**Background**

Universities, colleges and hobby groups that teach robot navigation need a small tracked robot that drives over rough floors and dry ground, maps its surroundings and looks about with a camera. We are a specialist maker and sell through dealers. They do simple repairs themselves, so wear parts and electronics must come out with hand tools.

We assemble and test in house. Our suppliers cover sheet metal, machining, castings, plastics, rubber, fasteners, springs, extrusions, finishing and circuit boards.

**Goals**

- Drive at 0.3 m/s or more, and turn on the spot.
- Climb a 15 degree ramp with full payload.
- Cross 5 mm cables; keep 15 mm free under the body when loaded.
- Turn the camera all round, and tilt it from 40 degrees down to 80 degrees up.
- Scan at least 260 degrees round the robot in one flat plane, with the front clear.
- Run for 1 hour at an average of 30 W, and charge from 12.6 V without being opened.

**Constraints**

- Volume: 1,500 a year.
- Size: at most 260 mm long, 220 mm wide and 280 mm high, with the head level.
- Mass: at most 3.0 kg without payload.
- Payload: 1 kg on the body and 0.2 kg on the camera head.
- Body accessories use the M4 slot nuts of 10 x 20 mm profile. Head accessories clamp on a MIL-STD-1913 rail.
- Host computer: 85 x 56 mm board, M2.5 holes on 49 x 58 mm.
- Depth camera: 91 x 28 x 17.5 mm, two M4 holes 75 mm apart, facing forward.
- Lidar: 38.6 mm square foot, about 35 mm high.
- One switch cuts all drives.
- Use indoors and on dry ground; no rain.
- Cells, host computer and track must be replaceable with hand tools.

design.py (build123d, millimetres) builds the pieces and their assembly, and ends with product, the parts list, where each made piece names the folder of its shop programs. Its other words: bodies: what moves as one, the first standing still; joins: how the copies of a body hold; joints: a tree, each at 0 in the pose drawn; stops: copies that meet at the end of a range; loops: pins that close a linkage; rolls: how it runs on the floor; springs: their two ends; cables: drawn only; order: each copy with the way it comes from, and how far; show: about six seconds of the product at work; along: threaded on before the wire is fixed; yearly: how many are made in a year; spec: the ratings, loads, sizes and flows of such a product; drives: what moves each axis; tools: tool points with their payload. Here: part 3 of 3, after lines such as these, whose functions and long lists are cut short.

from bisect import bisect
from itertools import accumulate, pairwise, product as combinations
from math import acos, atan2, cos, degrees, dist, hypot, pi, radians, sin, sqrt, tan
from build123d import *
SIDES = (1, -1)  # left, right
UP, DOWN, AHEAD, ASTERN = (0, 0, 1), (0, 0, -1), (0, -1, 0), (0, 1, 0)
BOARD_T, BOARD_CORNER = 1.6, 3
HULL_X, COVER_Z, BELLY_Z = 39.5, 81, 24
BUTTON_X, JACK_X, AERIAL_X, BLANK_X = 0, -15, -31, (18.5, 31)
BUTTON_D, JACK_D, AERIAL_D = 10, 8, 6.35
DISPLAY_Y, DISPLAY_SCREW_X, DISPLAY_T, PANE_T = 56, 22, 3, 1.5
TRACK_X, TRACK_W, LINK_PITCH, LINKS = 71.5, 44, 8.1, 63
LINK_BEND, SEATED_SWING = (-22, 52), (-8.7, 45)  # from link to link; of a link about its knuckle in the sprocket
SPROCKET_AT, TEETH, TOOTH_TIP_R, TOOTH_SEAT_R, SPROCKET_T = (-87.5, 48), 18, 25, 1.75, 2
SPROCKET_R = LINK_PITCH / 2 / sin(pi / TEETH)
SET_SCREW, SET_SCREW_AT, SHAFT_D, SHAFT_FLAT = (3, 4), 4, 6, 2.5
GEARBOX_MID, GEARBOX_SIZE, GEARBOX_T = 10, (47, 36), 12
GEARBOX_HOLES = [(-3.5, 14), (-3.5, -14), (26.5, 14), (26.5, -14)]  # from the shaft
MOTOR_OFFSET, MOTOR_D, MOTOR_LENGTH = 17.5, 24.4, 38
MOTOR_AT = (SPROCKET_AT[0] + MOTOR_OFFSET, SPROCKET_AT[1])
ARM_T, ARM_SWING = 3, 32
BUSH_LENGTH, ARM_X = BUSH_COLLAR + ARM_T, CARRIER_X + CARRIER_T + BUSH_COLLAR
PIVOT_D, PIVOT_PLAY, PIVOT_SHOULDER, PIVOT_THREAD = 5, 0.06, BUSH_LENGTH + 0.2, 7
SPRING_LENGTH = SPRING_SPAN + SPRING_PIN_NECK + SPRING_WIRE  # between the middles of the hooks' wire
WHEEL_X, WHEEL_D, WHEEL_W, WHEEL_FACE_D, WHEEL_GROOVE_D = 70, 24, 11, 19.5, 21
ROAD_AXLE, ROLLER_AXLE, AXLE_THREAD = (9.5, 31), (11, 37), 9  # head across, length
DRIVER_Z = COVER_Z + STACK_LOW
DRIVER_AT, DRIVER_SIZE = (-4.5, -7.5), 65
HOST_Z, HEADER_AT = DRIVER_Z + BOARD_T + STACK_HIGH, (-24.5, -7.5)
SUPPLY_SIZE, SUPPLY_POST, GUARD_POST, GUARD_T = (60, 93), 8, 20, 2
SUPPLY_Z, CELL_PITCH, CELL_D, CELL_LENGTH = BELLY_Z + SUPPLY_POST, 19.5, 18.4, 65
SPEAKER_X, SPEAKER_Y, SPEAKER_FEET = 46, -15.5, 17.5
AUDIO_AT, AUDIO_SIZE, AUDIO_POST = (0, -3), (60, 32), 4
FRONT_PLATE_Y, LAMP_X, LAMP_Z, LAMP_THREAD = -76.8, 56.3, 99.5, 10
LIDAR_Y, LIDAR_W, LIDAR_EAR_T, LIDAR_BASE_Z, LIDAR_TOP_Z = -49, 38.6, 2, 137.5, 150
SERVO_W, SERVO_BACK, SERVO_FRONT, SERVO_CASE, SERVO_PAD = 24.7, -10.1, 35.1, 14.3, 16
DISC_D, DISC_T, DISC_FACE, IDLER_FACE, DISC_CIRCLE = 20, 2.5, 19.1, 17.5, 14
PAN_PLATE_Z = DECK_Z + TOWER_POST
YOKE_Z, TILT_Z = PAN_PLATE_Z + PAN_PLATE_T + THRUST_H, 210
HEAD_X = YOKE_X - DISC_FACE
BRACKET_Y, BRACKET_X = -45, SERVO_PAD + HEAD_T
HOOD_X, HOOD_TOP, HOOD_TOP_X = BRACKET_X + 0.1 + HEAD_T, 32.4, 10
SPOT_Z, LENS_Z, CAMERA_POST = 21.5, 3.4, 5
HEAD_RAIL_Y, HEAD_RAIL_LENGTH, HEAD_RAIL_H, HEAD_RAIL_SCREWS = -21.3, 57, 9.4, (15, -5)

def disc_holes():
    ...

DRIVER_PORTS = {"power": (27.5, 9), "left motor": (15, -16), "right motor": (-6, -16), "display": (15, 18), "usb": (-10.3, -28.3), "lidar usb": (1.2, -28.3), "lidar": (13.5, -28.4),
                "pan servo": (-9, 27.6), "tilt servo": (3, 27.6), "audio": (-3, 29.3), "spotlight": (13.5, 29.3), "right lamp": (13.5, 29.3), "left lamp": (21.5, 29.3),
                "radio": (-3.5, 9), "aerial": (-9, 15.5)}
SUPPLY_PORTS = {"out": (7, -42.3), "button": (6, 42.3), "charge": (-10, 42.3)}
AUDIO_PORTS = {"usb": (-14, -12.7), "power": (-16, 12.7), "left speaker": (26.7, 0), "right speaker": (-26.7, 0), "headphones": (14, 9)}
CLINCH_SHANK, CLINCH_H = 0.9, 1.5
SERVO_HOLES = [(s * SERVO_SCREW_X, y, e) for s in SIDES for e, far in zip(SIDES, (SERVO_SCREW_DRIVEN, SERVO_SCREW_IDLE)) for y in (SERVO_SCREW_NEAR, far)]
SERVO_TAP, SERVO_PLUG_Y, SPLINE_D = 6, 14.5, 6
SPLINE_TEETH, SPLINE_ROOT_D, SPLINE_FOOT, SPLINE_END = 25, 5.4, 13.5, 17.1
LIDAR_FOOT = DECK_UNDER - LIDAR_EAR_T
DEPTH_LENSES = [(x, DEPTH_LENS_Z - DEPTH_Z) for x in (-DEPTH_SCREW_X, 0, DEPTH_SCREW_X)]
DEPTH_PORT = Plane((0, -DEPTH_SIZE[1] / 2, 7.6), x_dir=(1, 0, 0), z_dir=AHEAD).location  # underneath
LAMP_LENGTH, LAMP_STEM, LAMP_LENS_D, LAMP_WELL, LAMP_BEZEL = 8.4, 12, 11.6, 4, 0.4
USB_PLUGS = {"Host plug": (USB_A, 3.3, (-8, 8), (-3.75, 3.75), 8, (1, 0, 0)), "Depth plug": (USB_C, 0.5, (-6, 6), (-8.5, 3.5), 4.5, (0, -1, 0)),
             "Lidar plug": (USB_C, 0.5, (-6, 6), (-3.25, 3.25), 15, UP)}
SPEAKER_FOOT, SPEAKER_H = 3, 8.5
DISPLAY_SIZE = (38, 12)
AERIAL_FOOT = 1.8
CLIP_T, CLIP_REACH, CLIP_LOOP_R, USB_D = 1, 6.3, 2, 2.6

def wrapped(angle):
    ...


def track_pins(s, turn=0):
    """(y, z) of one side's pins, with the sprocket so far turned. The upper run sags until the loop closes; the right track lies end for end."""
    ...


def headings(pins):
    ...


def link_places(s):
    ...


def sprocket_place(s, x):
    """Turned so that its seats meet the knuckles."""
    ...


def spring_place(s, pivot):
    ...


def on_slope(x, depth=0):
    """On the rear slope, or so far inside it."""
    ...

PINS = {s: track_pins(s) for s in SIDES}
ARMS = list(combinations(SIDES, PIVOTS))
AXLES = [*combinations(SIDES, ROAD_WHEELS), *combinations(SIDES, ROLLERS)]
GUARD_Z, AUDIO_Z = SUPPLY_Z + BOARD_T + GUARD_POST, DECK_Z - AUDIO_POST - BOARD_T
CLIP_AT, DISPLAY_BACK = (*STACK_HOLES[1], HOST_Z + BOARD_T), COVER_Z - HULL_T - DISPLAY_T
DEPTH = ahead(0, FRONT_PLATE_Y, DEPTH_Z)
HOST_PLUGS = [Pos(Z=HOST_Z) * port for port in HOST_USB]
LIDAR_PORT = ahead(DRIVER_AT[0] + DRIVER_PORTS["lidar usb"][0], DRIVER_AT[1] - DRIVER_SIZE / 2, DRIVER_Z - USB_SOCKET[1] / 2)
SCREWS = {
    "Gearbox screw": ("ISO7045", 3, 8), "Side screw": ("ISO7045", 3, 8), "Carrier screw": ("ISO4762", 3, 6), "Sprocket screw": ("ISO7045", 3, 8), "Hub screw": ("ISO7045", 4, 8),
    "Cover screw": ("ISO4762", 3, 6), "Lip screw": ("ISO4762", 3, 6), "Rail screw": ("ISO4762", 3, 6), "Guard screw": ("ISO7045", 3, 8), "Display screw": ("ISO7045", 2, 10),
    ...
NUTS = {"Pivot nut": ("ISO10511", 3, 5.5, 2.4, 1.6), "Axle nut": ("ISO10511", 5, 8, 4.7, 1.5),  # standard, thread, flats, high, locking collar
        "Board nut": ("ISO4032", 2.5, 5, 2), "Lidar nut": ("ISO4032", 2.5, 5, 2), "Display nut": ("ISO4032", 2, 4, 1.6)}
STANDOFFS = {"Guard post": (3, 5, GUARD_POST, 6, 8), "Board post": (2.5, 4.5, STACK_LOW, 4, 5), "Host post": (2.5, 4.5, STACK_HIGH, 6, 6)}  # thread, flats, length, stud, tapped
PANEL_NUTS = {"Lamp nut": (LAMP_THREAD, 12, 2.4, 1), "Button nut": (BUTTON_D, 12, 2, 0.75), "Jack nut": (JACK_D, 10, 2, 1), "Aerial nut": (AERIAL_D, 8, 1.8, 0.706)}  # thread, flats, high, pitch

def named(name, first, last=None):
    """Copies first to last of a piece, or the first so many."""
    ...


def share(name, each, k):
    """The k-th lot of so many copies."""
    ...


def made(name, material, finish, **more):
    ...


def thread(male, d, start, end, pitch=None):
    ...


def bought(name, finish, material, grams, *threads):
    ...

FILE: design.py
def bought_screw(name, standard, d, length):
    finish = "stainless steel" if name == "Camera screw" else BLACK_STEEL
    if standard in ("wafer", "ISO7046"):
        kind = "wafer head socket screw" if standard == "wafer" else "countersunk cross recess screw ISO 7046"
        return bought(f"{kind} M{d} x {length}", finish, "steel", round(0.0062 * d * d * (length + d), 2), thread(True, d, 0 if standard == "wafer" else -1, -length))
    return {"bought": f"{standard} {'' if standard == 'TAPPING' else 'M'}{d}x{length}", "finish": finish}


def put(what, way=None, travel=20, **more):
    return {"put": [what] if isinstance(what, str) else what, **({"from": list(way), "travel": travel} if way else {}), **more}


def rounded(vector):
    return [round(v, 3) for v in vector]


def group(name, *steps):
    return {"group": name, "steps": list(steps)}


SHEET, BAR, PROFILE, STAINLESS, WIRE = "aluminium 5052-H32", "aluminium 6061-T6", "aluminium 6063-T6", "stainless steel 304", "cold-heading steel C10C"
GREY, BLACK, BLACK_STEEL, BLACK_PLASTIC, BRIGHT = "#45464a paint", "#1f1f21 paint", "blackened steel", "#232325 plastic", "aluminium"
DYED_GREY, DYED_BLACK, BLACK_ZINC = "#45464a anodised", "#1f1f21 anodised", "#2a2a2d zinc"
GEARMOTOR = "DC gear motor, flat spur box, 12 V 5 W 1:30 with Hall encoder"
SERVO = "serial bus servo ST3215 12 V 30 kg cm"
THRUST, LIDAR, HOST = "thrust ball bearing 51105", "360 degree lidar with brushless spindle motor 5 V 1 W", "Raspberry Pi 4B 4 GB 5 V 7 W with heat sink and fan"
STEREO, WEBCAM = "stereo depth camera OAK-D Lite 5 V 3 W", "USB camera 5 MP 160 degrees 5 V 1 W"
LAMPS = {"Headlamp": "LED lamp 18 mm 12 V 1.5 W", "Spotlight": "LED spotlight 18 mm with bright bezel 12 V 1.5 W"}

pieces = {
    **made("Belly pan", SHEET, GREY), **made("Left side", SHEET, GREY), **made("Right side", SHEET, GREY), **made("Cover", SHEET, GREY),
    **made("Side rail", PROFILE, DYED_GREY), **made("Rail block", "PA6-GF30", "#3a3a3d plastic"), **made("Display pane", "acrylic", "clear"), **made("Cell guard", "acrylic", "clear"),
    **made("Coupling", "brass C360", "brass"), **made("Inner sprocket", SHEET, DYED_BLACK), **made("Outer sprocket", SHEET, DYED_BLACK), **made("Sprocket post", BAR, BRIGHT),
    **made("Track link", "acetal (POM)", "#2a2a2d plastic"), **made("Track pin", STAINLESS, "stainless steel"),
    **made("Carrier", STAINLESS, BLACK_STEEL), **made("Carrier post", BAR, DYED_BLACK), **made("Swing arm", STAINLESS, BLACK_STEEL),
    **made("Arm bush", "phosphor bronze", "bronze"), **made("Pivot", "bolt steel 23MnB4", BLACK_ZINC, threads=[thread(True, 3, -0.6, -PIVOT_THREAD)]), **made("Spring", STAINLESS, "stainless steel"), **made("Wheel", BAR, DYED_BLACK),
    **made("Arm spacer", BAR, BRIGHT), **made("Roller spacer", BAR, BRIGHT),
    **made("Road axle", WIRE, BLACK_ZINC, threads=[thread(True, 5, AXLE_THREAD - ROAD_AXLE[1], -ROAD_AXLE[1])]),
    **made("Roller axle", WIRE, BLACK_ZINC, threads=[thread(True, 5, AXLE_THREAD - ROLLER_AXLE[1], -ROLLER_AXLE[1])]),
    **made("Deck post", BAR, BRIGHT), **made("Deck", SHEET, GREY), **made("Front plate", SHEET, "#333336 paint"),
    **made("Tower post", BAR, BRIGHT), **made("Pan plate", SHEET, "#333336 paint"), **made("Retainer", BAR, DYED_BLACK), **made("Pan spring", "spring steel", "steel"), **made("Yoke", SHEET, GREY),
    **made("Head bracket", SHEET, DYED_GREY), **made("Hood", SHEET, DYED_GREY), **made("Head rail", PROFILE, DYED_GREY),
    **made("Driver board", "FR4", BLACK_PLASTIC), **made("Supply board", "FR4", BLACK_PLASTIC), **made("Audio board", "FR4", BLACK_PLASTIC),

    **{name: bought_screw(name, *size) for name, size in SCREWS.items()},
    **{name: bought(f"hexagon standoff M{d} x {length}, male and female", "brass" if name != "Board post" else "nickel", "brass", round(0.12 * length, 1),
                    thread(True, d, 0, -stud), thread(False, d, length, length - tap)) for name, (d, _, length, stud, tap) in STANDOFFS.items()},
    **{name: bought(f"panel nut {d} x {pitch}", "nickel", "brass", round(0.0085 * high * (0.87 * flats**2 - pi * d**2 / 4), 2), thread(False, d, 0, high, pitch)) for name, (d, flats, high, pitch) in PANEL_NUTS.items()},
    **{name: {"bought": f"{standard} M{d}", "finish": BLACK_STEEL} for name, (standard, d, *_) in NUTS.items()},
    "Set screw": {"bought": f"ISO4026 M{SET_SCREW[0]}x{SET_SCREW[1]}", "finish": BLACK_STEEL}, "Bearing spacer": bought("shim ring DIN 988 5 x 10 x 1", "steel", "steel", 0.5),
    "Lip nut": {"bought": "CLINCH M3"}, "Tab nut": {"bought": "CLINCH M3"}, "Front nut": {"bought": "CLINCH M3"},
    "Bracket nut": bought("self-clinching nut M2", "zinc steel", "steel", 0.4, thread(False, 2, CLINCH_H, -CLINCH_SHANK)),
    "Supply post": {"bought": f"STANDOFF M3x{SUPPLY_POST}"}, "Audio post": {"bought": f"STANDOFF M2.5x{AUDIO_POST}", "finish": BLACK_STEEL},
    "Outer ring": {"bought": "BEARING 625", "finish": "chrome", "grams": 3.4}, "Inner ring": {"bought": "BEARING 625", "grams": 1.4}, "Cell": {"bought": "CELL 18650", "grams": 45},
    "Spring pin": bought("grooved pin with neck DIN 1469 4 x 16", BLACK_STEEL, "steel", 1.5),
    "Display spacer": bought("nylon spacer 2.4 x 5 x 3", BLACK_PLASTIC, "PA6", 0.1), "Camera spacer": bought("nylon spacer 2.4 x 5 x 5", BLACK_PLASTIC, "PA6", 0.1),
    "Gearmotor": bought(GEARMOTOR, "zinc steel", "steel", 105, *(thread(False, 3, (*at, 0), (*at, GEARBOX_T)) for at in GEARBOX_HOLES)),
    "Motor shaft": bought(GEARMOTOR, "steel", "steel", 5),
    # The eight holes in a servo's case are plain, and its screws form these threads themselves
    "Servo": bought(SERVO, BLACK_PLASTIC, "PA6-GF30", 52, thread(False, 3, 0.1 - IDLER_FACE, 0.1 - IDLER_FACE + SERVO_TAP),
                    *(thread(False, 2, (x, y, e * SERVO_PAD), (x, y, e * (SERVO_PAD - SERVO_TAP))) for x, y, e in SERVO_HOLES)),
    "Servo output": bought(SERVO, "steel", "steel", 2, thread(False, 3, SPLINE_END, SPLINE_END - 8)),
    "Servo disc": bought(SERVO, BLACK, "aluminium", 2, *(thread(False, 3, (*at, DISC_FACE), (*at, DISC_FACE - DISC_T)) for at in disc_holes())),
    "Idler disc": bought("idler disc for bus servo, 20 mm", BRIGHT, "aluminium", 2, *(thread(False, 3, (*at, 0), (*at, DISC_T)) for at in disc_holes())),
    "Thrust seat": bought(THRUST, "chrome", "bearing steel", 19), "Thrust race": bought(THRUST, "chrome", "bearing steel", 37),
    "Lidar": bought(LIDAR, "#38383b plastic", "PC", 33),
    "Lidar socket": bought(LIDAR, "white plastic", "PA6", 0.2), "Lidar turret": bought(LIDAR, "#151517 plastic", "PC", 12),
    "Depth camera": bought(STEREO, "#2c2c2f paint", "aluminium", 54, *(thread(False, 4, (*at, 0), (*at, 7)) for at in DEPTH_LENSES[::2])),
    "Depth glass": bought(STEREO, "#3c3f43 plastic", "glass", 6), "Depth lens": bought(STEREO, "#62646c plastic", "glass", 0.2),
    **{name: bought(kind, BLACK, "aluminium", 6, thread(True, LAMP_THREAD, 0, -LAMP_STEM, 1)) for name, kind in LAMPS.items()},
    **{f"{name} lens": bought(kind, "#e2cf86 plastic", "acrylic", 0.6) for name, kind in LAMPS.items()}, "Spotlight bezel": bought(LAMPS["Spotlight"], BRIGHT, "aluminium", 0.1),
    "Camera": bought(WEBCAM, "#1b1b1d plastic", "FR4", 5), "Microphone": bought(WEBCAM, "#ece2c4 plastic", "brass", 0.1),
    "Lens": bought(WEBCAM, "#2c2c2f plastic", "aluminium", 4), "Lens glass": bought(WEBCAM, "#23233a plastic", "glass", 0.5),
    "Host": bought(HOST, "#1d5a34 plastic", "FR4", 28), "Host ports": bought(HOST, "nickel", "steel", 18), "Host cooler": bought(HOST, BRIGHT, "aluminium", 24),
    "Host socket": bought("socket strip 2 x 20, 2.54 pitch, 13.5 high", BLACK_PLASTIC, "PBT-GF30", 4), "USB socket": bought("USB-C board socket", "nickel", "steel", 0.5),
    "Relay": bought("signal relay 12 V, two changeover contacts 2 A", BLACK_PLASTIC, "PBT-GF30", 1),
    "Host plug": bought("low side-angled USB-A plug of a lead", BLACK_PLASTIC, "PVC", 2.5), "Depth plug": bought("low angled USB-C plug of a lead", BLACK_PLASTIC, "PVC", 1.2),
    "Lidar plug": bought("straight USB-C plug of a lead", BLACK_PLASTIC, "PVC", 1.8),
    "Cell holder": bought("holder for three 18650 cells, with polarised contacts and solder pins", BLACK_PLASTIC, "PA6", 18),
    "Speaker": bought("box speaker 8 ohm 2 W", BLACK_PLASTIC, "ABS", 7),
    "Display": bought("OLED display 0.91 inch 3.3 V", "#101014 plastic", "glass", 3),
    "Power button": bought("latching metal push switch 10 mm 24 V 2 A", "stainless steel", "stainless steel", 6, thread(True, BUTTON_D, 0, -12, 0.75)),
    "Charging socket": bought("DC panel socket 5.5 x 2.1, 12.6 V 2 A", "nickel", "brass", 4, thread(True, JACK_D, 0, -8, 1)),
    "Aerial socket": bought("SMA bulkhead socket with pigtail", "brass", "brass", 3, thread(True, AERIAL_D, 0, -6, 0.706), thread(True, AERIAL_D, AERIAL_FOOT, 7, 0.706)),
    "Aerial": bought("stub aerial 2.4 GHz SMA", BLACK_PLASTIC, "TPE", 4, thread(False, AERIAL_D, 0, 6, 0.706)),
    "Blanking plug": bought("rubber blanking plug 6.8", "black rubber", "rubber", 0.2), "Grommet": bought("rubber grommet 14 x 10", "black rubber", "rubber", 0.4),
    "Cable clip": bought("nylon P-clip 2.6", BLACK_PLASTIC, "PA6", 0.1),
}

SIDE_NAMES = ("left", "right")
ARM_NAMES = [f"{side} arm {k}" for side in SIDE_NAMES for k in range(1, 5)]
WHEEL_NAMES = [f"{side} road wheel {k}" for side in SIDE_NAMES for k in range(1, 5)] + [f"{side} {kind}" for side in SIDE_NAMES for kind in ("idler", "rear roller", "middle roller", "front roller")]

LINK_NAMES = {side: [f"{side} link {n}" for n in range(1, LINKS + 1)] for side in SIDE_NAMES}

bodies = {
    "hull": ["Belly pan-1"],
    **{link: [f"Track link-{n}", f"Track pin-{n}"] for n, link in enumerate(LINK_NAMES["left"] + LINK_NAMES["right"], 1)},
    **{f"{side} sprocket": [c for name, each in (("Motor shaft", 1), ("Coupling", 1), ("Set screw", 1), ("Inner sprocket", 1), ("Outer sprocket", 1), ("Sprocket post", 3), ("Sprocket screw", 6), ("Hub screw", 1))
                            for c in share(name, each, k)] for k, side in enumerate(SIDE_NAMES)},
    **{arm: [c for name, each in (("Swing arm", 1), ("Arm bush", 1), ("Spring pin", 1), ("Arm spacer", 1), ("Road axle", 1), ("Axle nut", 1), ("Bearing spacer", 1), ("Inner ring", 2))
             for c in share(name, each, k)] for k, arm in enumerate(ARM_NAMES)},
    **{wheel: share("Wheel", 1, k) + share("Outer ring", 2, k) for k, wheel in enumerate(WHEEL_NAMES)},
    "lidar turret": ["Lidar turret-1"],
    "yoke": ["Yoke-1", "Retainer-1", "Thrust race-1", "Idler disc-1", "Horn screw-1", "Pan screw-1", "Pan spring-1", *named("Servo output", 2), *named("Servo disc", 2), *named("Yoke screw", 4), *named("Disc screw", 8)],
    "head": ["Servo-2", "Idler screw-1", "Head bracket-1", "Hood-1", "Head rail-1", "Camera-1", "Microphone-1", "Lens-1", "Lens glass-1", "Spotlight-1", "Spotlight lens-1", "Spotlight bezel-1", "Lamp nut-3",
             *named("Servo screw", 3, 8), *named("Bracket nut", 8), *named("Camera spacer", 4), *named("Camera screw", 4), *named("Hood screw", 4), *named("Head rail screw", 2)],
}


def hinge(name, base, moves, at, axis, **more):
    return {"name": name, "type": "hinge", "on": base, "moves": moves, "at": list(at), "axis": list(axis), **more}


def track_hinges(side, s):
    """Each link hangs on the one before."""
    names, ways = LINK_NAMES[side], headings(PINS[s])
    seated = hinge(names[0], f"{side} sprocket", names[0], (s * TRACK_X, *PINS[s][s > 0]), (1, 0, 0), limp=True, range=list(SEATED_SWING))
    return [seated, *(hinge(names[k], names[k - 1], names[k], (s * TRACK_X, *PINS[s][k]), (1, 0, 0), limp=True,
                            range=sorted(round(s * limit - wrapped(ways[k] - ways[k - 1]), 1) for limit in LINK_BEND)) for k in range(1, LINKS))]


joints = [
    *(hinge(f"{side} drive", "hull", f"{side} sprocket", (s * TRACK_X, *SPROCKET_AT), (1, 0, 0)) for side, s in zip(SIDE_NAMES, SIDES)),
    *(hinge(arm, "hull", arm, (s * ARM_X, *at), (-1, 0, 0), range=[0, ARM_SWING]) for arm, (s, at) in zip(ARM_NAMES, ARMS)),
    *(hinge(wheel, ARM_NAMES[k] if k < 8 else "hull", wheel, (s * TRACK_X, *at), (1, 0, 0)) for k, (wheel, (s, at)) in enumerate(zip(WHEEL_NAMES, AXLES))),
    *(joint for side, s in zip(SIDE_NAMES, SIDES) for joint in track_hinges(side, s)),
    hinge("pan", "hull", "yoke", (0, 0, YOKE_Z), UP, range=[-180, 180]),
    hinge("tilt", "yoke", "head", (0, 0, TILT_Z), (-1, 0, 0), range=[-45, 90]),
    hinge("lidar", "hull", "lidar turret", (0, LIDAR_Y, LIDAR_BASE_Z), UP),
]


def side_steps(k, s):
    """One side of the running gear, from the hull side to the closed track."""
    side, out, back = SIDE_NAMES[k], (s, 0, 0), (-s, 0, 0)
    arms, rollers = range(4 * k, 4 * k + 4), range(8 + 4 * k, 12 + 4 * k)
    axles = zip((*arms, *rollers), share("Road axle", 4, k) + share("Roller axle", 4, k), share("Arm spacer", 4, k) + share("Roller spacer", 4, k))
    wheels = [group(f"{WHEEL_NAMES[n]} unit", put(f"Wheel-{n + 1}"), put([f"Outer ring-{2 * n + 1}", f"Inner ring-{2 * n + 1}"], back), put(f"Bearing spacer-{n + 1}", out),
                    put([f"Outer ring-{2 * n + 2}", f"Inner ring-{2 * n + 2}"], out), put(bolt, out, 40), put(spacer, back, 30)) for n, bolt, spacer in axles]
    links, pins, places = share("Track link", LINKS, k), share("Track pin", LINKS, k), [Plane(place) for place in link_places(s)]
    closing = places[-1]
    screw_side = lambda n: share("Sprocket screw", 3, 2 * k + n)
    return [
        group(f"{side} wall", put(f"{side.title()} side-1"), put(share("Tab nut", 2, k), DOWN, 8), put([f"Gearmotor-{k + 1}", f"Motor shaft-{k + 1}"], out, 45), put(share("Gearbox screw", 3, k), back),
              put(share("Carrier post", 4, k), out), put(share("Side screw", 4, k), back)),
        put(f"@{side} wall", (0, -1, 1), 70),
        *wheels,
        *(group(f"{ARM_NAMES[n]} unit", put(f"Swing arm-{n + 1}"), put(f"Arm bush-{n + 1}", back), put(f"Spring pin-{n + 1}", back)) for n in arms),
        group(f"{side} suspension", put(f"Carrier-{k + 1}"), put(share("Spring pin", 4, 2 + k), out),
              *(put(f"@{ARM_NAMES[n]} unit", out, 40) for n in arms), put(share("Pivot", 4, k), out, 35), put(share("Pivot nut", 4, k), back), put(share("Spring", 4, k), out, 30),
              *(step for n in (*arms, *rollers) for step in (put(f"@{WHEEL_NAMES[n]} unit", out, 30), put(f"Axle nut-{n + 1}", back)))),
        put(f"@{side} suspension", out, 30), put(share("Carrier screw", 5, k), out, 40),
        put(f"Coupling-{k + 1}", out, 30), put(f"Set screw-{k + 1}", rounded(Plane(sprocket_place(s, 0)).y_dir)),
        group(f"{side} sprocket unit", put(f"Inner sprocket-{k + 1}"), put(share("Sprocket post", 3, k), out), put(screw_side(0), back), put(f"Outer sprocket-{k + 1}", out), put(screw_side(1), out)),
        put(f"@{side} sprocket unit", out, 35), put(f"Hub screw-{k + 1}", out),
        # The track is pinned together flat, in a nest that backs each link; it is then wound round the wheels and closed with its first pin
        group(f"{side} track", put(links[0]), *(step for n in range(1, LINKS - 1) for step in (put(links[n], rounded(-places[n].z_dir), 12), put(pins[n], out, 45))),
              put(links[-1], path=[rounded(closing.y_dir * y + closing.z_dir * z) for y, z in ((1.45, 1.1), (0, 12))], turn={"at": rounded(closing.origin), "axis": list(out), "angle": 35}), put(pins[-1], out, 45)),
        put(f"@{side} track", in_place="wound"), put(pins[0], out, 45),
    ]


SLOPE_OUT, SLOPE_IN = (0, 1, 1), (0, -1, -1)
LEFT, RIGHT = (1, 0, 0), (-1, 0, 0)
order = [
    put("Belly pan-1"), put(named("Supply post", 4), DOWN),
    *side_steps(0, 1), *side_steps(1, -1),
    group("supply", put("Supply board-1"), put("Cell holder-1", UP)),
    put("@supply", UP, 60), put(named("Guard post", 4), UP, 60), put(named("Cell", 3), UP, 60), put("Cell guard-1", UP, 40), put(named("Guard screw", 4), UP, 40),
    *(group(f"{side} rail", put(f"Side rail-{k + 1}"), put(f"Rail block-{2 * k + 1}", AHEAD), put(f"Rail block-{2 * k + 2}", ASTERN)) for k, side in enumerate(SIDE_NAMES)),
    group("driver", put("Driver board-1"), put("Host socket-1", UP), put("Relay-1", UP), put("USB socket-1", DOWN)),
    # Display lead and aerial pigtail are plugged from below, on the bench; the hull's leads reach the cover while it stands beside the hull
    group("top", put("Cover-1"), *(put(share("Lip nut", 2, k), path=[[0, 2 * e, 2], [0, 20 * e, 0], [0, 0, -25]]) for k, e in enumerate(SIDES)),
          put(["Aerial socket-1", *named("Blanking plug", 2)], SLOPE_OUT), put("Aerial nut-1", SLOPE_IN, 12), put("Charging socket-1", SLOPE_OUT), put("Jack nut-1", SLOPE_IN, 14),
          put("Power button-1", SLOPE_OUT, 25), put("Button nut-1", SLOPE_IN), put("Aerial-1", SLOPE_OUT),
          put("Display pane-1", UP), put(named("Display screw", 2), UP), put(["Display-1", *named("Display spacer", 2)], DOWN, 8), put("Display pane-2", DOWN, 8), put(named("Display nut", 2), DOWN, 8),
          put(named("Board post", 4), UP), put(named("Board nut", 4), DOWN), put("@left rail", UP), put("@right rail", UP), put(named("Rail screw", 4), UP),
          put(named("Speaker", 2), UP), put(named("Speaker screw", 4), DOWN), put(named("Deck post", 4), UP), put(named("Post screw", 4), DOWN),
          put("@driver", UP, 40), put(named("Host post", 4), UP), put("Lidar plug-1", AHEAD)),
    put("@top", UP, 60), put(named("Cover screw", 4), UP), put(named("Lip screw", 2), (0, -1, -1), 12), put(named("Lip screw", 3, 4), (0, 1, -1), 12),
    put(["Host-1", "Host ports-1", "Host cooler-1"], UP, 40), put("Cable clip-1", UP), put(named("Host screw", 4), UP),
    group("front", put("Front plate-1"), put(named("Front nut", 2), DOWN, 3), put(["Headlamp-1", "Headlamp lens-1"], AHEAD), put(["Headlamp-2", "Headlamp lens-2"], AHEAD), put(named("Lamp nut", 2), ASTERN),
          put(["Depth camera-1", "Depth glass-1", *named("Depth lens", 3)], AHEAD), put(named("Depth screw", 2), ASTERN), put("Depth plug-1", DOWN)),
    group("hood", put("Hood-1"), put("Head rail-1", UP), put(named("Head rail screw", 2), DOWN)),
    group("camera head", put("Head bracket-1"), put(named("Bracket nut", 4), ASTERN, 5), put(named("Bracket nut", 5, 6), RIGHT, 8), put(named("Bracket nut", 7, 8), LEFT, 8),
          put(["Spotlight-1", "Spotlight lens-1", "Spotlight bezel-1"], AHEAD), put("Lamp nut-3", ASTERN), put(named("Camera spacer", 4), AHEAD),
          put(["Camera-1", "Microphone-1", "Lens-1", "Lens glass-1"], AHEAD), put(named("Camera screw", 4), AHEAD), put(["Servo-2", "Servo output-2", "Servo disc-2"], ASTERN, 40),
          put(named("Servo screw", 3, 5), LEFT), put(named("Servo screw", 6, 8), RIGHT), put("Idler disc-1", RIGHT), put("@hood", UP, 50), put(named("Hood screw", 2), LEFT), put(named("Hood screw", 3, 4), RIGHT)),
    group("tower", put("Pan plate-1"), put(["Servo-1", "Servo output-1", "Servo disc-1"], DOWN), put(named("Servo screw", 2) + named("Sunk screw", 2), UP),
          put(named("Tower post", 4), DOWN), put(named("Tower screw", 4), UP), put("Retainer-1", UP), put(["Thrust seat-1", "Thrust race-1"], UP), put("Yoke-1", UP), put(named("Yoke screw", 4), UP),
          put("Pan spring-1", UP), put("Pan screw-1", UP), put("@camera head", UP, 60), put(named("Disc screw", 4) + ["Horn screw-1"], LEFT), put(named("Disc screw", 5, 8) + ["Idler screw-1"], RIGHT)),
    group("deck", put("Deck-1"), put([*named("Audio post", 4), "Grommet-1"], UP), put(["Lidar-1", "Lidar socket-1", "Lidar turret-1"], DOWN, 40), put(named("Lidar screw", 3), UP), put(named("Lidar nut", 3), DOWN),
          put("@tower", UP), put(named("Post screw", 5, 8), DOWN), put("Audio board-1", DOWN), put(named("Audio screw", 4), DOWN)),
    # The speakers are plugged while the deck is raised; the host's USB plugs go in through the open front, and the other leads from the rear
    put("@deck", UP, 50), put(named("Deck screw", 4), UP), put(named("Host plug", 4), AHEAD, 40), put("@front", AHEAD, 45), put(named("Front screw", 2), UP),
]


def cable(d, *corners, finish="black rubber"):
    """A lead that rounds off each corner of its way. Corners are (x, y, z) on the hull, or (body, x, y, z)."""
    owners, points = zip(*((c[0], Vector(c[1:])) if isinstance(c[0], str) else ("hull", Vector(c)) for c in corners))
    legs = [b - a for a, b in pairwise(points)]
    reach = [leg.length / (1 if k in (0, len(legs) - 1) else 2) for k, leg in enumerate(legs)]
    stops = [(owners[0], points[0], legs[0])]
    for k in range(1, len(legs)):
        stops += [(owners[k], points[k] + leg.normalized() * way * min(reach[k - 1:k + 1]), leg) for leg, way in ((legs[k - 1], -1), (legs[k], 1))]
    stops.append((owners[-1], points[-1], legs[-1]))
    kept = [stop for k, stop in enumerate(stops) if k in (0, len(stops) - 1) or min((stop[1] - stops[k - 1][1]).length, (stop[1] - points[-1]).length) > 1.5]
    return {"d": d, "finish": finish, "through": [[body, rounded(at), rounded(way.normalized())] for body, at, way in kept]}


def ribbon(d, wires, step, *corners):
    """Wires side by side, each a step from the last."""
    return [cable(d, *((*c[:-3], *(Vector(c[-3:]) + Vector(step) * (k - (wires - 1) / 2))) for c in corners)) for k in range(wires)]


def plug(port, z, way, length):
    """A lead's end in a socket, and its first corner so far out."""
    return [tuple(Vector(*port, z) + Vector(way) * out) for out in (0, length)]


def driver_plug(name, way, length, under=True):
    return plug([a + b for a, b in zip(DRIVER_AT, DRIVER_PORTS[name])], DRIVER_Z - 2 if under else DRIVER_Z + BOARD_T + 2, way, length)


def supply_plug(name, length):
    return plug(SUPPLY_PORTS[name], SUPPLY_Z + BOARD_T + 2, UP, length)


def audio_plug(name, way, length):
    return plug([a + b for a, b in zip(AUDIO_AT, AUDIO_PORTS[name])], AUDIO_Z - 2, way, length)


def usb_tail(name, place, length):
    """Where the lead leaves a USB plug's head, and its first corner so far out."""
    _, neck, x, y, high, way = USB_PLUGS[name]
    middle, reach = Vector(sum(x), sum(y), 2 * neck + high) / 2, abs(Vector(way).dot(Vector(x[1] - x[0], y[1] - y[0], high))) / 2
    return [tuple((place * Pos(middle + Vector(way) * (reach + out))).position) for out in (0, length)]


def host_plug(k, length):
    return usb_tail("Host plug", HOST_PLUGS[k], length)[::-1]


def panel_tail(x, depth, length):
    return [tuple(on_slope(x, inside).position) for inside in (depth, depth + length)]


PAN_SOCKET = (-4.5, SERVO_PLUG_Y, PAN_PLATE_Z - 2 * SERVO_PAD + 0.6)
LIDAR_SOCKET = (0, LIDAR_Y - 17.7, LIDAR_FOOT + 5.6)
BATTERY_WIRE_D, BATTERY_LOOP_Z, XT30_PITCH = 2.3, 62, 5  # silicone wire, AWG 18


def battery_wire(pole, colour):
    """From pin to pin of the two XT30 plugs; in the loop, plus (1) lies over minus (-1)."""
    pin, z = pole * XT30_PITCH / 2, BATTERY_LOOP_Z + pole * (BATTERY_WIRE_D + 0.3) / 2
    start, end = Vector(supply_plug("out", 0)[0]) + (pin, 0, 0), Vector(driver_plug("power", DOWN, 0)[0]) - (0, pin, 0)
    return cable(BATTERY_WIRE_D, tuple(start), (start.X, start.Y, z), (-24, -42, z), (-24, -4, z), (end.X, end.Y, z), tuple(end), finish=f"{colour} rubber")


# Rails
#   battery  three 18650 cells on the supply board, 9 to 12.6 V, 12 A behind a 12 A fuse and the cells' protection; all peaks together are 11.5 A. The battery lead has two AWG 18 silicone wires (16 A). Charged at 12.6 V, 2 A through the charging lead
#   5 V      step-down converter on the driver board, 5 A: the host through its header, both cameras through the host's USB (0.8 A of its 1.2), the lidar, and the audio board
#   3.3 V    regulator on the driver board, 0.8 A: controller, encoders, display; a second one gives the inertial sensor 1.8 V
# Drives and inputs
#   track motors    0.9 A rated and 2 A stalled; each has a 3 A fuse and a DRV8874 (6 A peak, 0.8 W at the stall), which limits it to 2.2 A on reversing; motor leads, which also bring the Hall encoders
#   pan and tilt    2.7 A stalled each, with their own drivers, current limits and encoders; each has a 3 A socket, a 3 A fuse and a lead of three AWG 22 wires for battery and data; the tilt servo's torque limit is set to 15% of its stall
#   lidar           its own spindle driver; lidar lead to the driver board's serial port, lidar USB to the host
#   lamps           0.13 A each, on two transistors of the driver board, each with a 0.5 A fuse; lamp leads
#   speakers        0.7 A at most, on the audio board's amplifier; 5 V by the audio supply lead, behind a 1 A fuse, and only data by its USB
#   host's fan      0.1 A, from the 5 V pins of the driver board's free header; fan lead
#   power button    the only stop: its lead opens the supply board's main transistor, which cuts every drive. There are no brakes, but the driver board's relay then shorts both track motors; a voltage detector on the board cuts its coil off below 7 V, so that a rolling motor can't hold it
# Leads between belly pan, hull, cover, deck and front plate are looped, so that each can be plugged before it is closed. Each ends in a keyed plug; only the USB plugs are drawn
cables = [
    battery_wire(1, "red"), battery_wire(-1, "black"),  # battery lead
    cable(1.8, *panel_tail(BUTTON_X, 20, 8), (14, 58, 48), (18, 52, 64), (18, 20, 66), (6, 20, 64), *supply_plug("button", 28)[::-1]),  # button lead
    cable(2, *panel_tail(JACK_X, 13, 9), (-19, 52, 63), (-22, 20, 63), (-10, 20, 62), *supply_plug("charge", 26)[::-1], finish="red rubber"),  # charging lead
    *(cable(3, (s * 6.4, MOTOR_AT[0], MOTOR_AT[1] + MOTOR_D / 2 - 0.5), (s * 6.4, MOTOR_AT[0], 72), (s * 31, -46, 69), (s * 31, 8, 69), (s * 10.5, 8, 69), *driver_plug(f"{side} motor", DOWN, 16)[::-1])
      for side, s in zip(SIDE_NAMES, SIDES)),  # motor leads
    cable(1.2, *panel_tail(AERIAL_X, 11, 7), (AERIAL_X, 55, 66), *driver_plug("aerial", DOWN, 11)[::-1]),  # aerial pigtail
    cable(2, (10, DISPLAY_Y - DISPLAY_SIZE[1] / 2, DISPLAY_BACK + 1.5), (10, 38, DISPLAY_BACK + 1), (10, 26, 70), *driver_plug("display", DOWN, 15)[::-1]),  # display lead
    *ribbon(1.3, 3, (1.3, 0, 0), *driver_plug("pan servo", ASTERN, 18), (-5, 36, 111), (PAN_SOCKET[0], SERVO_PLUG_Y + 2.5, 111), PAN_SOCKET),  # pan lead
    # A bight under the deck pays out 30 when the head turns right round
    *ribbon(1.3, 3, (0.9, 0.9, 0), *driver_plug("tilt servo", ASTERN, 16), (22, 44, 98), (2, 58, 107), (-14, 43.5, 108), (-14, 43.5, 126), (0, 46, 136), (1, 45.5, 152), (2, 44, 173), (1, 18, 174),
            ("yoke", -2, 0, 175), ("yoke", -10, -12, 178.5), ("head", -25.5, -SERVO_PLUG_Y, 191), ("head", -25.5, -SERVO_PLUG_Y, TILT_Z), ("head", -13, -SERVO_PLUG_Y, TILT_Z)),  # tilt lead
    cable(1.6, ("head", HEAD_X, BRACKET_Y + LAMP_STEM, TILT_Z + SPOT_Z), ("head", HEAD_X, 8, 233), (-1, 40, 222), (-3, 58, 198), (-5, 59.5, 165), (-8, 53, 135), (-17.5, 41, 128), (-17.5, 41, 100), (9, 48, 96),
          *driver_plug("spotlight", ASTERN, 20)[::-1]),  # spotlight lead
    cable(USB_D, ("head", HEAD_X, BRACKET_Y - 2, 202.5), ("head", -2, -38.4, 202.5), ("head", -9, -38.4, 228.5), ("head", -7, 4, 230), (-6, 45, 222), (-5, 84, 204), (-4, 102, 168), (-2, 104.5, 128),
          (10, 95, 107.5), *((CLIP_AT[0] + CLIP_REACH, CLIP_AT[1] + y, CLIP_AT[2] + CLIP_LOOP_R + 0.1) for y in (38, 0, -12)), (35, -15, 102), (36, -50, 101), *host_plug(0, 10)),  # head camera USB
    cable(2.4, *usb_tail("Lidar plug", LIDAR_PORT, 9), (26, -65, 87), (46, -56, 88), *host_plug(1, 19)),  # lidar USB
    cable(2.4, *audio_plug("usb", AHEAD, 22), (-34, -48, 109), *host_plug(2, 27)),  # audio USB

    cable(2.4, *usb_tail("Depth plug", DEPTH * DEPTH_PORT, 7), (-22, -67, 86.5), (-36, -54, 87), (-54, -54, 89), *host_plug(3, 46)),  # depth camera USB
    *(cable(1, *(tuple(Vector(LIDAR_SOCKET) + (1.5 * k, y, z)) for y, z in ((0, 0), (-5, 0), (-5, -13 + k))), (32, -68 + k, 110), (32, -49 + k, 110), (32, -49 + k, 84.5),
            *(tuple(Vector(p) - (2 * k, 0, 0)) for p in driver_plug("lidar", AHEAD, 13 - k)[::-1])) for k in (-1.5, -0.5, 0.5, 1.5)),  # lidar lead, four wires
    cable(2, *driver_plug("audio", ASTERN, 10, under=False), (-30, 34, 98), *audio_plug("power", ASTERN, 22)[::-1], finish="red rubber"),  # audio supply
    *(cable(1.6, *driver_plug(f"{side} lamp", ASTERN, reach, under=False), (s * 36, 33, 97), (s * LAMP_X, 24, LAMP_Z), (s * LAMP_X, FRONT_PLATE_Y + LAMP_STEM, LAMP_Z))
      for side, s, reach in zip(SIDE_NAMES, SIDES, (10, 13))),  # lamp leads
    cable(1, (-10, 18, HOST_Z - 6), (-10, 28, HOST_Z - 6), (-33.8, 28, HOST_Z - 1), (-33.8, 14, HOST_Z), (-33.8, 14, DRIVER_Z + BOARD_T + 8.5), finish="red rubber"),  # fan lead
    *(cable(1, *(tuple(Vector(p) + (0, y, 0)) for p in (*audio_plug(f"{side} speaker", (s, 0, 0), 14), (s * 42, -38, 111), (s * 50, -38, 103), (s * SPEAKER_X, 4, 103), (s * SPEAKER_X, 4, COVER_Z + SPEAKER_FOOT + SPEAKER_H))),
            finish=f"{colour} rubber") for side, s in zip(SIDE_NAMES, SIDES) for y, colour in ((-0.6, "red"), (0.6, "black"))),  # speaker leads
]


def driven(turn):
    """Sprockets, links and wheels, once the sprockets have turned so far."""
    move = {"left drive": turn, **dict.fromkeys(WHEEL_NAMES, round(turn * 2 * SPROCKET_R / WHEEL_D, 1))}
    for side, s in zip(SIDE_NAMES, SIDES):
        swung = [now - drawn for now, drawn in zip(headings(track_pins(s, turn)), headings(PINS[s]))]
        move |= {link: round(wrapped(own - base), 3) for link, (base, own) in zip(LINK_NAMES[side], pairwise([turn, *swung]))}
    return move


def patrol():
    ahead = [driven(turn) for turn in range(0, 141, 5)]
    steps = [*({"move": move, "seconds": 0.04, "steady": True} for move in ahead[1:]),
             {"move": {"pan": 90, "tilt": -25}, "seconds": 1.1}, {"move": {"pan": -100, "tilt": 70}, "seconds": 1.7}, {"move": {"pan": 0, "tilt": 0}, "seconds": 1.1},
             *({"move": move, "seconds": 0.04, "steady": True} for move in ahead[-2::-1])]
    return [{**step, "move": {**step["move"], "lidar": round(720 * time)}} for step, time in zip(steps, accumulate(step["seconds"] for step in steps))]


TRACK_SPEED = 360 * 350 / (TEETH * LINK_PITCH)  # degrees a second at 0.35 m/s

product = {
    "name": "Tracked robot with pan-tilt camera",
    "yearly": 1500,
    "pieces": pieces,
    "bodies": bodies,
    "joins": [
        *([f"Lip nut-{k}", "Cover-1", "press"] for k in range(1, 5)), *([f"Supply post-{k}", "Belly pan-1", "press"] for k in range(1, 5)),
        *([nut, f"{side.title()} side-1", "press"] for k, side in enumerate(SIDE_NAMES) for nut in share("Tab nut", 2, k)),
        *([nut, "Front plate-1", "press"] for nut in named("Front nut", 2)),
        *([nut, "Head bracket-1", "press"] for nut in named("Bracket nut", 8)), *([post, "Deck-1", "press"] for post in named("Audio post", 4)),
        *([f"Track pin-{k}", f"Track link-{k}", "press"] for k in range(1, 2 * LINKS + 1)),
        *([f"Outer ring-{k + 1}", f"Wheel-{k // 2 + 1}", "press"] for k in range(2 * len(AXLES))),
        *([f"{pressed}-{k + 1}", f"Swing arm-{k + 1}", "press"] for pressed in ("Arm bush", "Spring pin") for k in range(8)), *([f"Spring pin-{k + 9}", f"Carrier-{k // 4 + 1}", "press"] for k in range(8)),
        *([blank, "Cover-1", "snap"] for blank in named("Blanking plug", 2)), ["Grommet-1", "Deck-1", "snap"],
        ["Cell holder-1", "Supply board-1", "solder"], ["Host socket-1", "Driver board-1", "solder"], ["USB socket-1", "Driver board-1", "solder"], ["Relay-1", "Driver board-1", "solder"],
        *([plug, "Host ports-1", "press"] for plug in named("Host plug", 4)), ["Depth plug-1", "Depth camera-1", "press"], ["Lidar plug-1", "USB socket-1", "press"],
    ],
    "joints": joints,
    "loops": [{"between": [LINK_NAMES[side][-1], LINK_NAMES[side][0]], "at": [s * TRACK_X, *PINS[s][0]], "axis": [1, 0, 0]} for side, s in zip(SIDE_NAMES, SIDES)],
    "stops": [{"joint": arm, "at": at, "between": [f"Spring pin-{k + 1}", f"Carrier-{k // 4 + 1}"]} for k, arm in enumerate(ARM_NAMES) for at in (0, ARM_SWING)],
    "springs": [{"copy": f"Spring-{k + 1}", "from": [ARM_NAMES[k], list(spring_place(s, at).position)], "to": ["hull", list((spring_place(s, at) * Pos(Z=SPRING_LENGTH)).position)]} for k, (s, at) in enumerate(ARMS)],
    "drives": [
        *({"joint": f"{side} drive", "by": [f"Gearmotor-{k + 1}", f"Motor shaft-{k + 1}"], "rated": 0.2, "peak": 0.5, "speed": round(TRACK_SPEED)} for k, side in enumerate(SIDE_NAMES)),
        *({"joint": joint, "by": [f"Servo-{k}", f"Servo output-{k}"], "rated": 1, "peak": 2.9, "speed": 240} for k, joint in ((1, "pan"), (2, "tilt"))),
        {"joint": "lidar", "by": ["Lidar-1", "Lidar turret-1"], "rated": 0.002, "peak": 0.005, "speed": 3600},
    ],
    "tools": [{"on": "Head rail-1", "at": [HEAD_X, HEAD_RAIL_Y, TILT_Z + HOOD_TOP + HEAD_RAIL_H], "payload_kg": 0.2}],
    "cables": cables,
    "order": order,
    # It rolls on its tracks: the sprockets are clear of the floor, and each has its own motor
    "rolls": {"along": list(AHEAD), "wheels": [[f"{side} drive", f"Outer sprocket-{k + 1}"] for k, side in enumerate(SIDE_NAMES)], "driven_by": "left drive"},
    "show": patrol(),
    "spec": {"size": [196.8, 231.5, 251.8], "grams": 2411, "volts": 12.6, "watts": 30, "run_hours": 1},
}
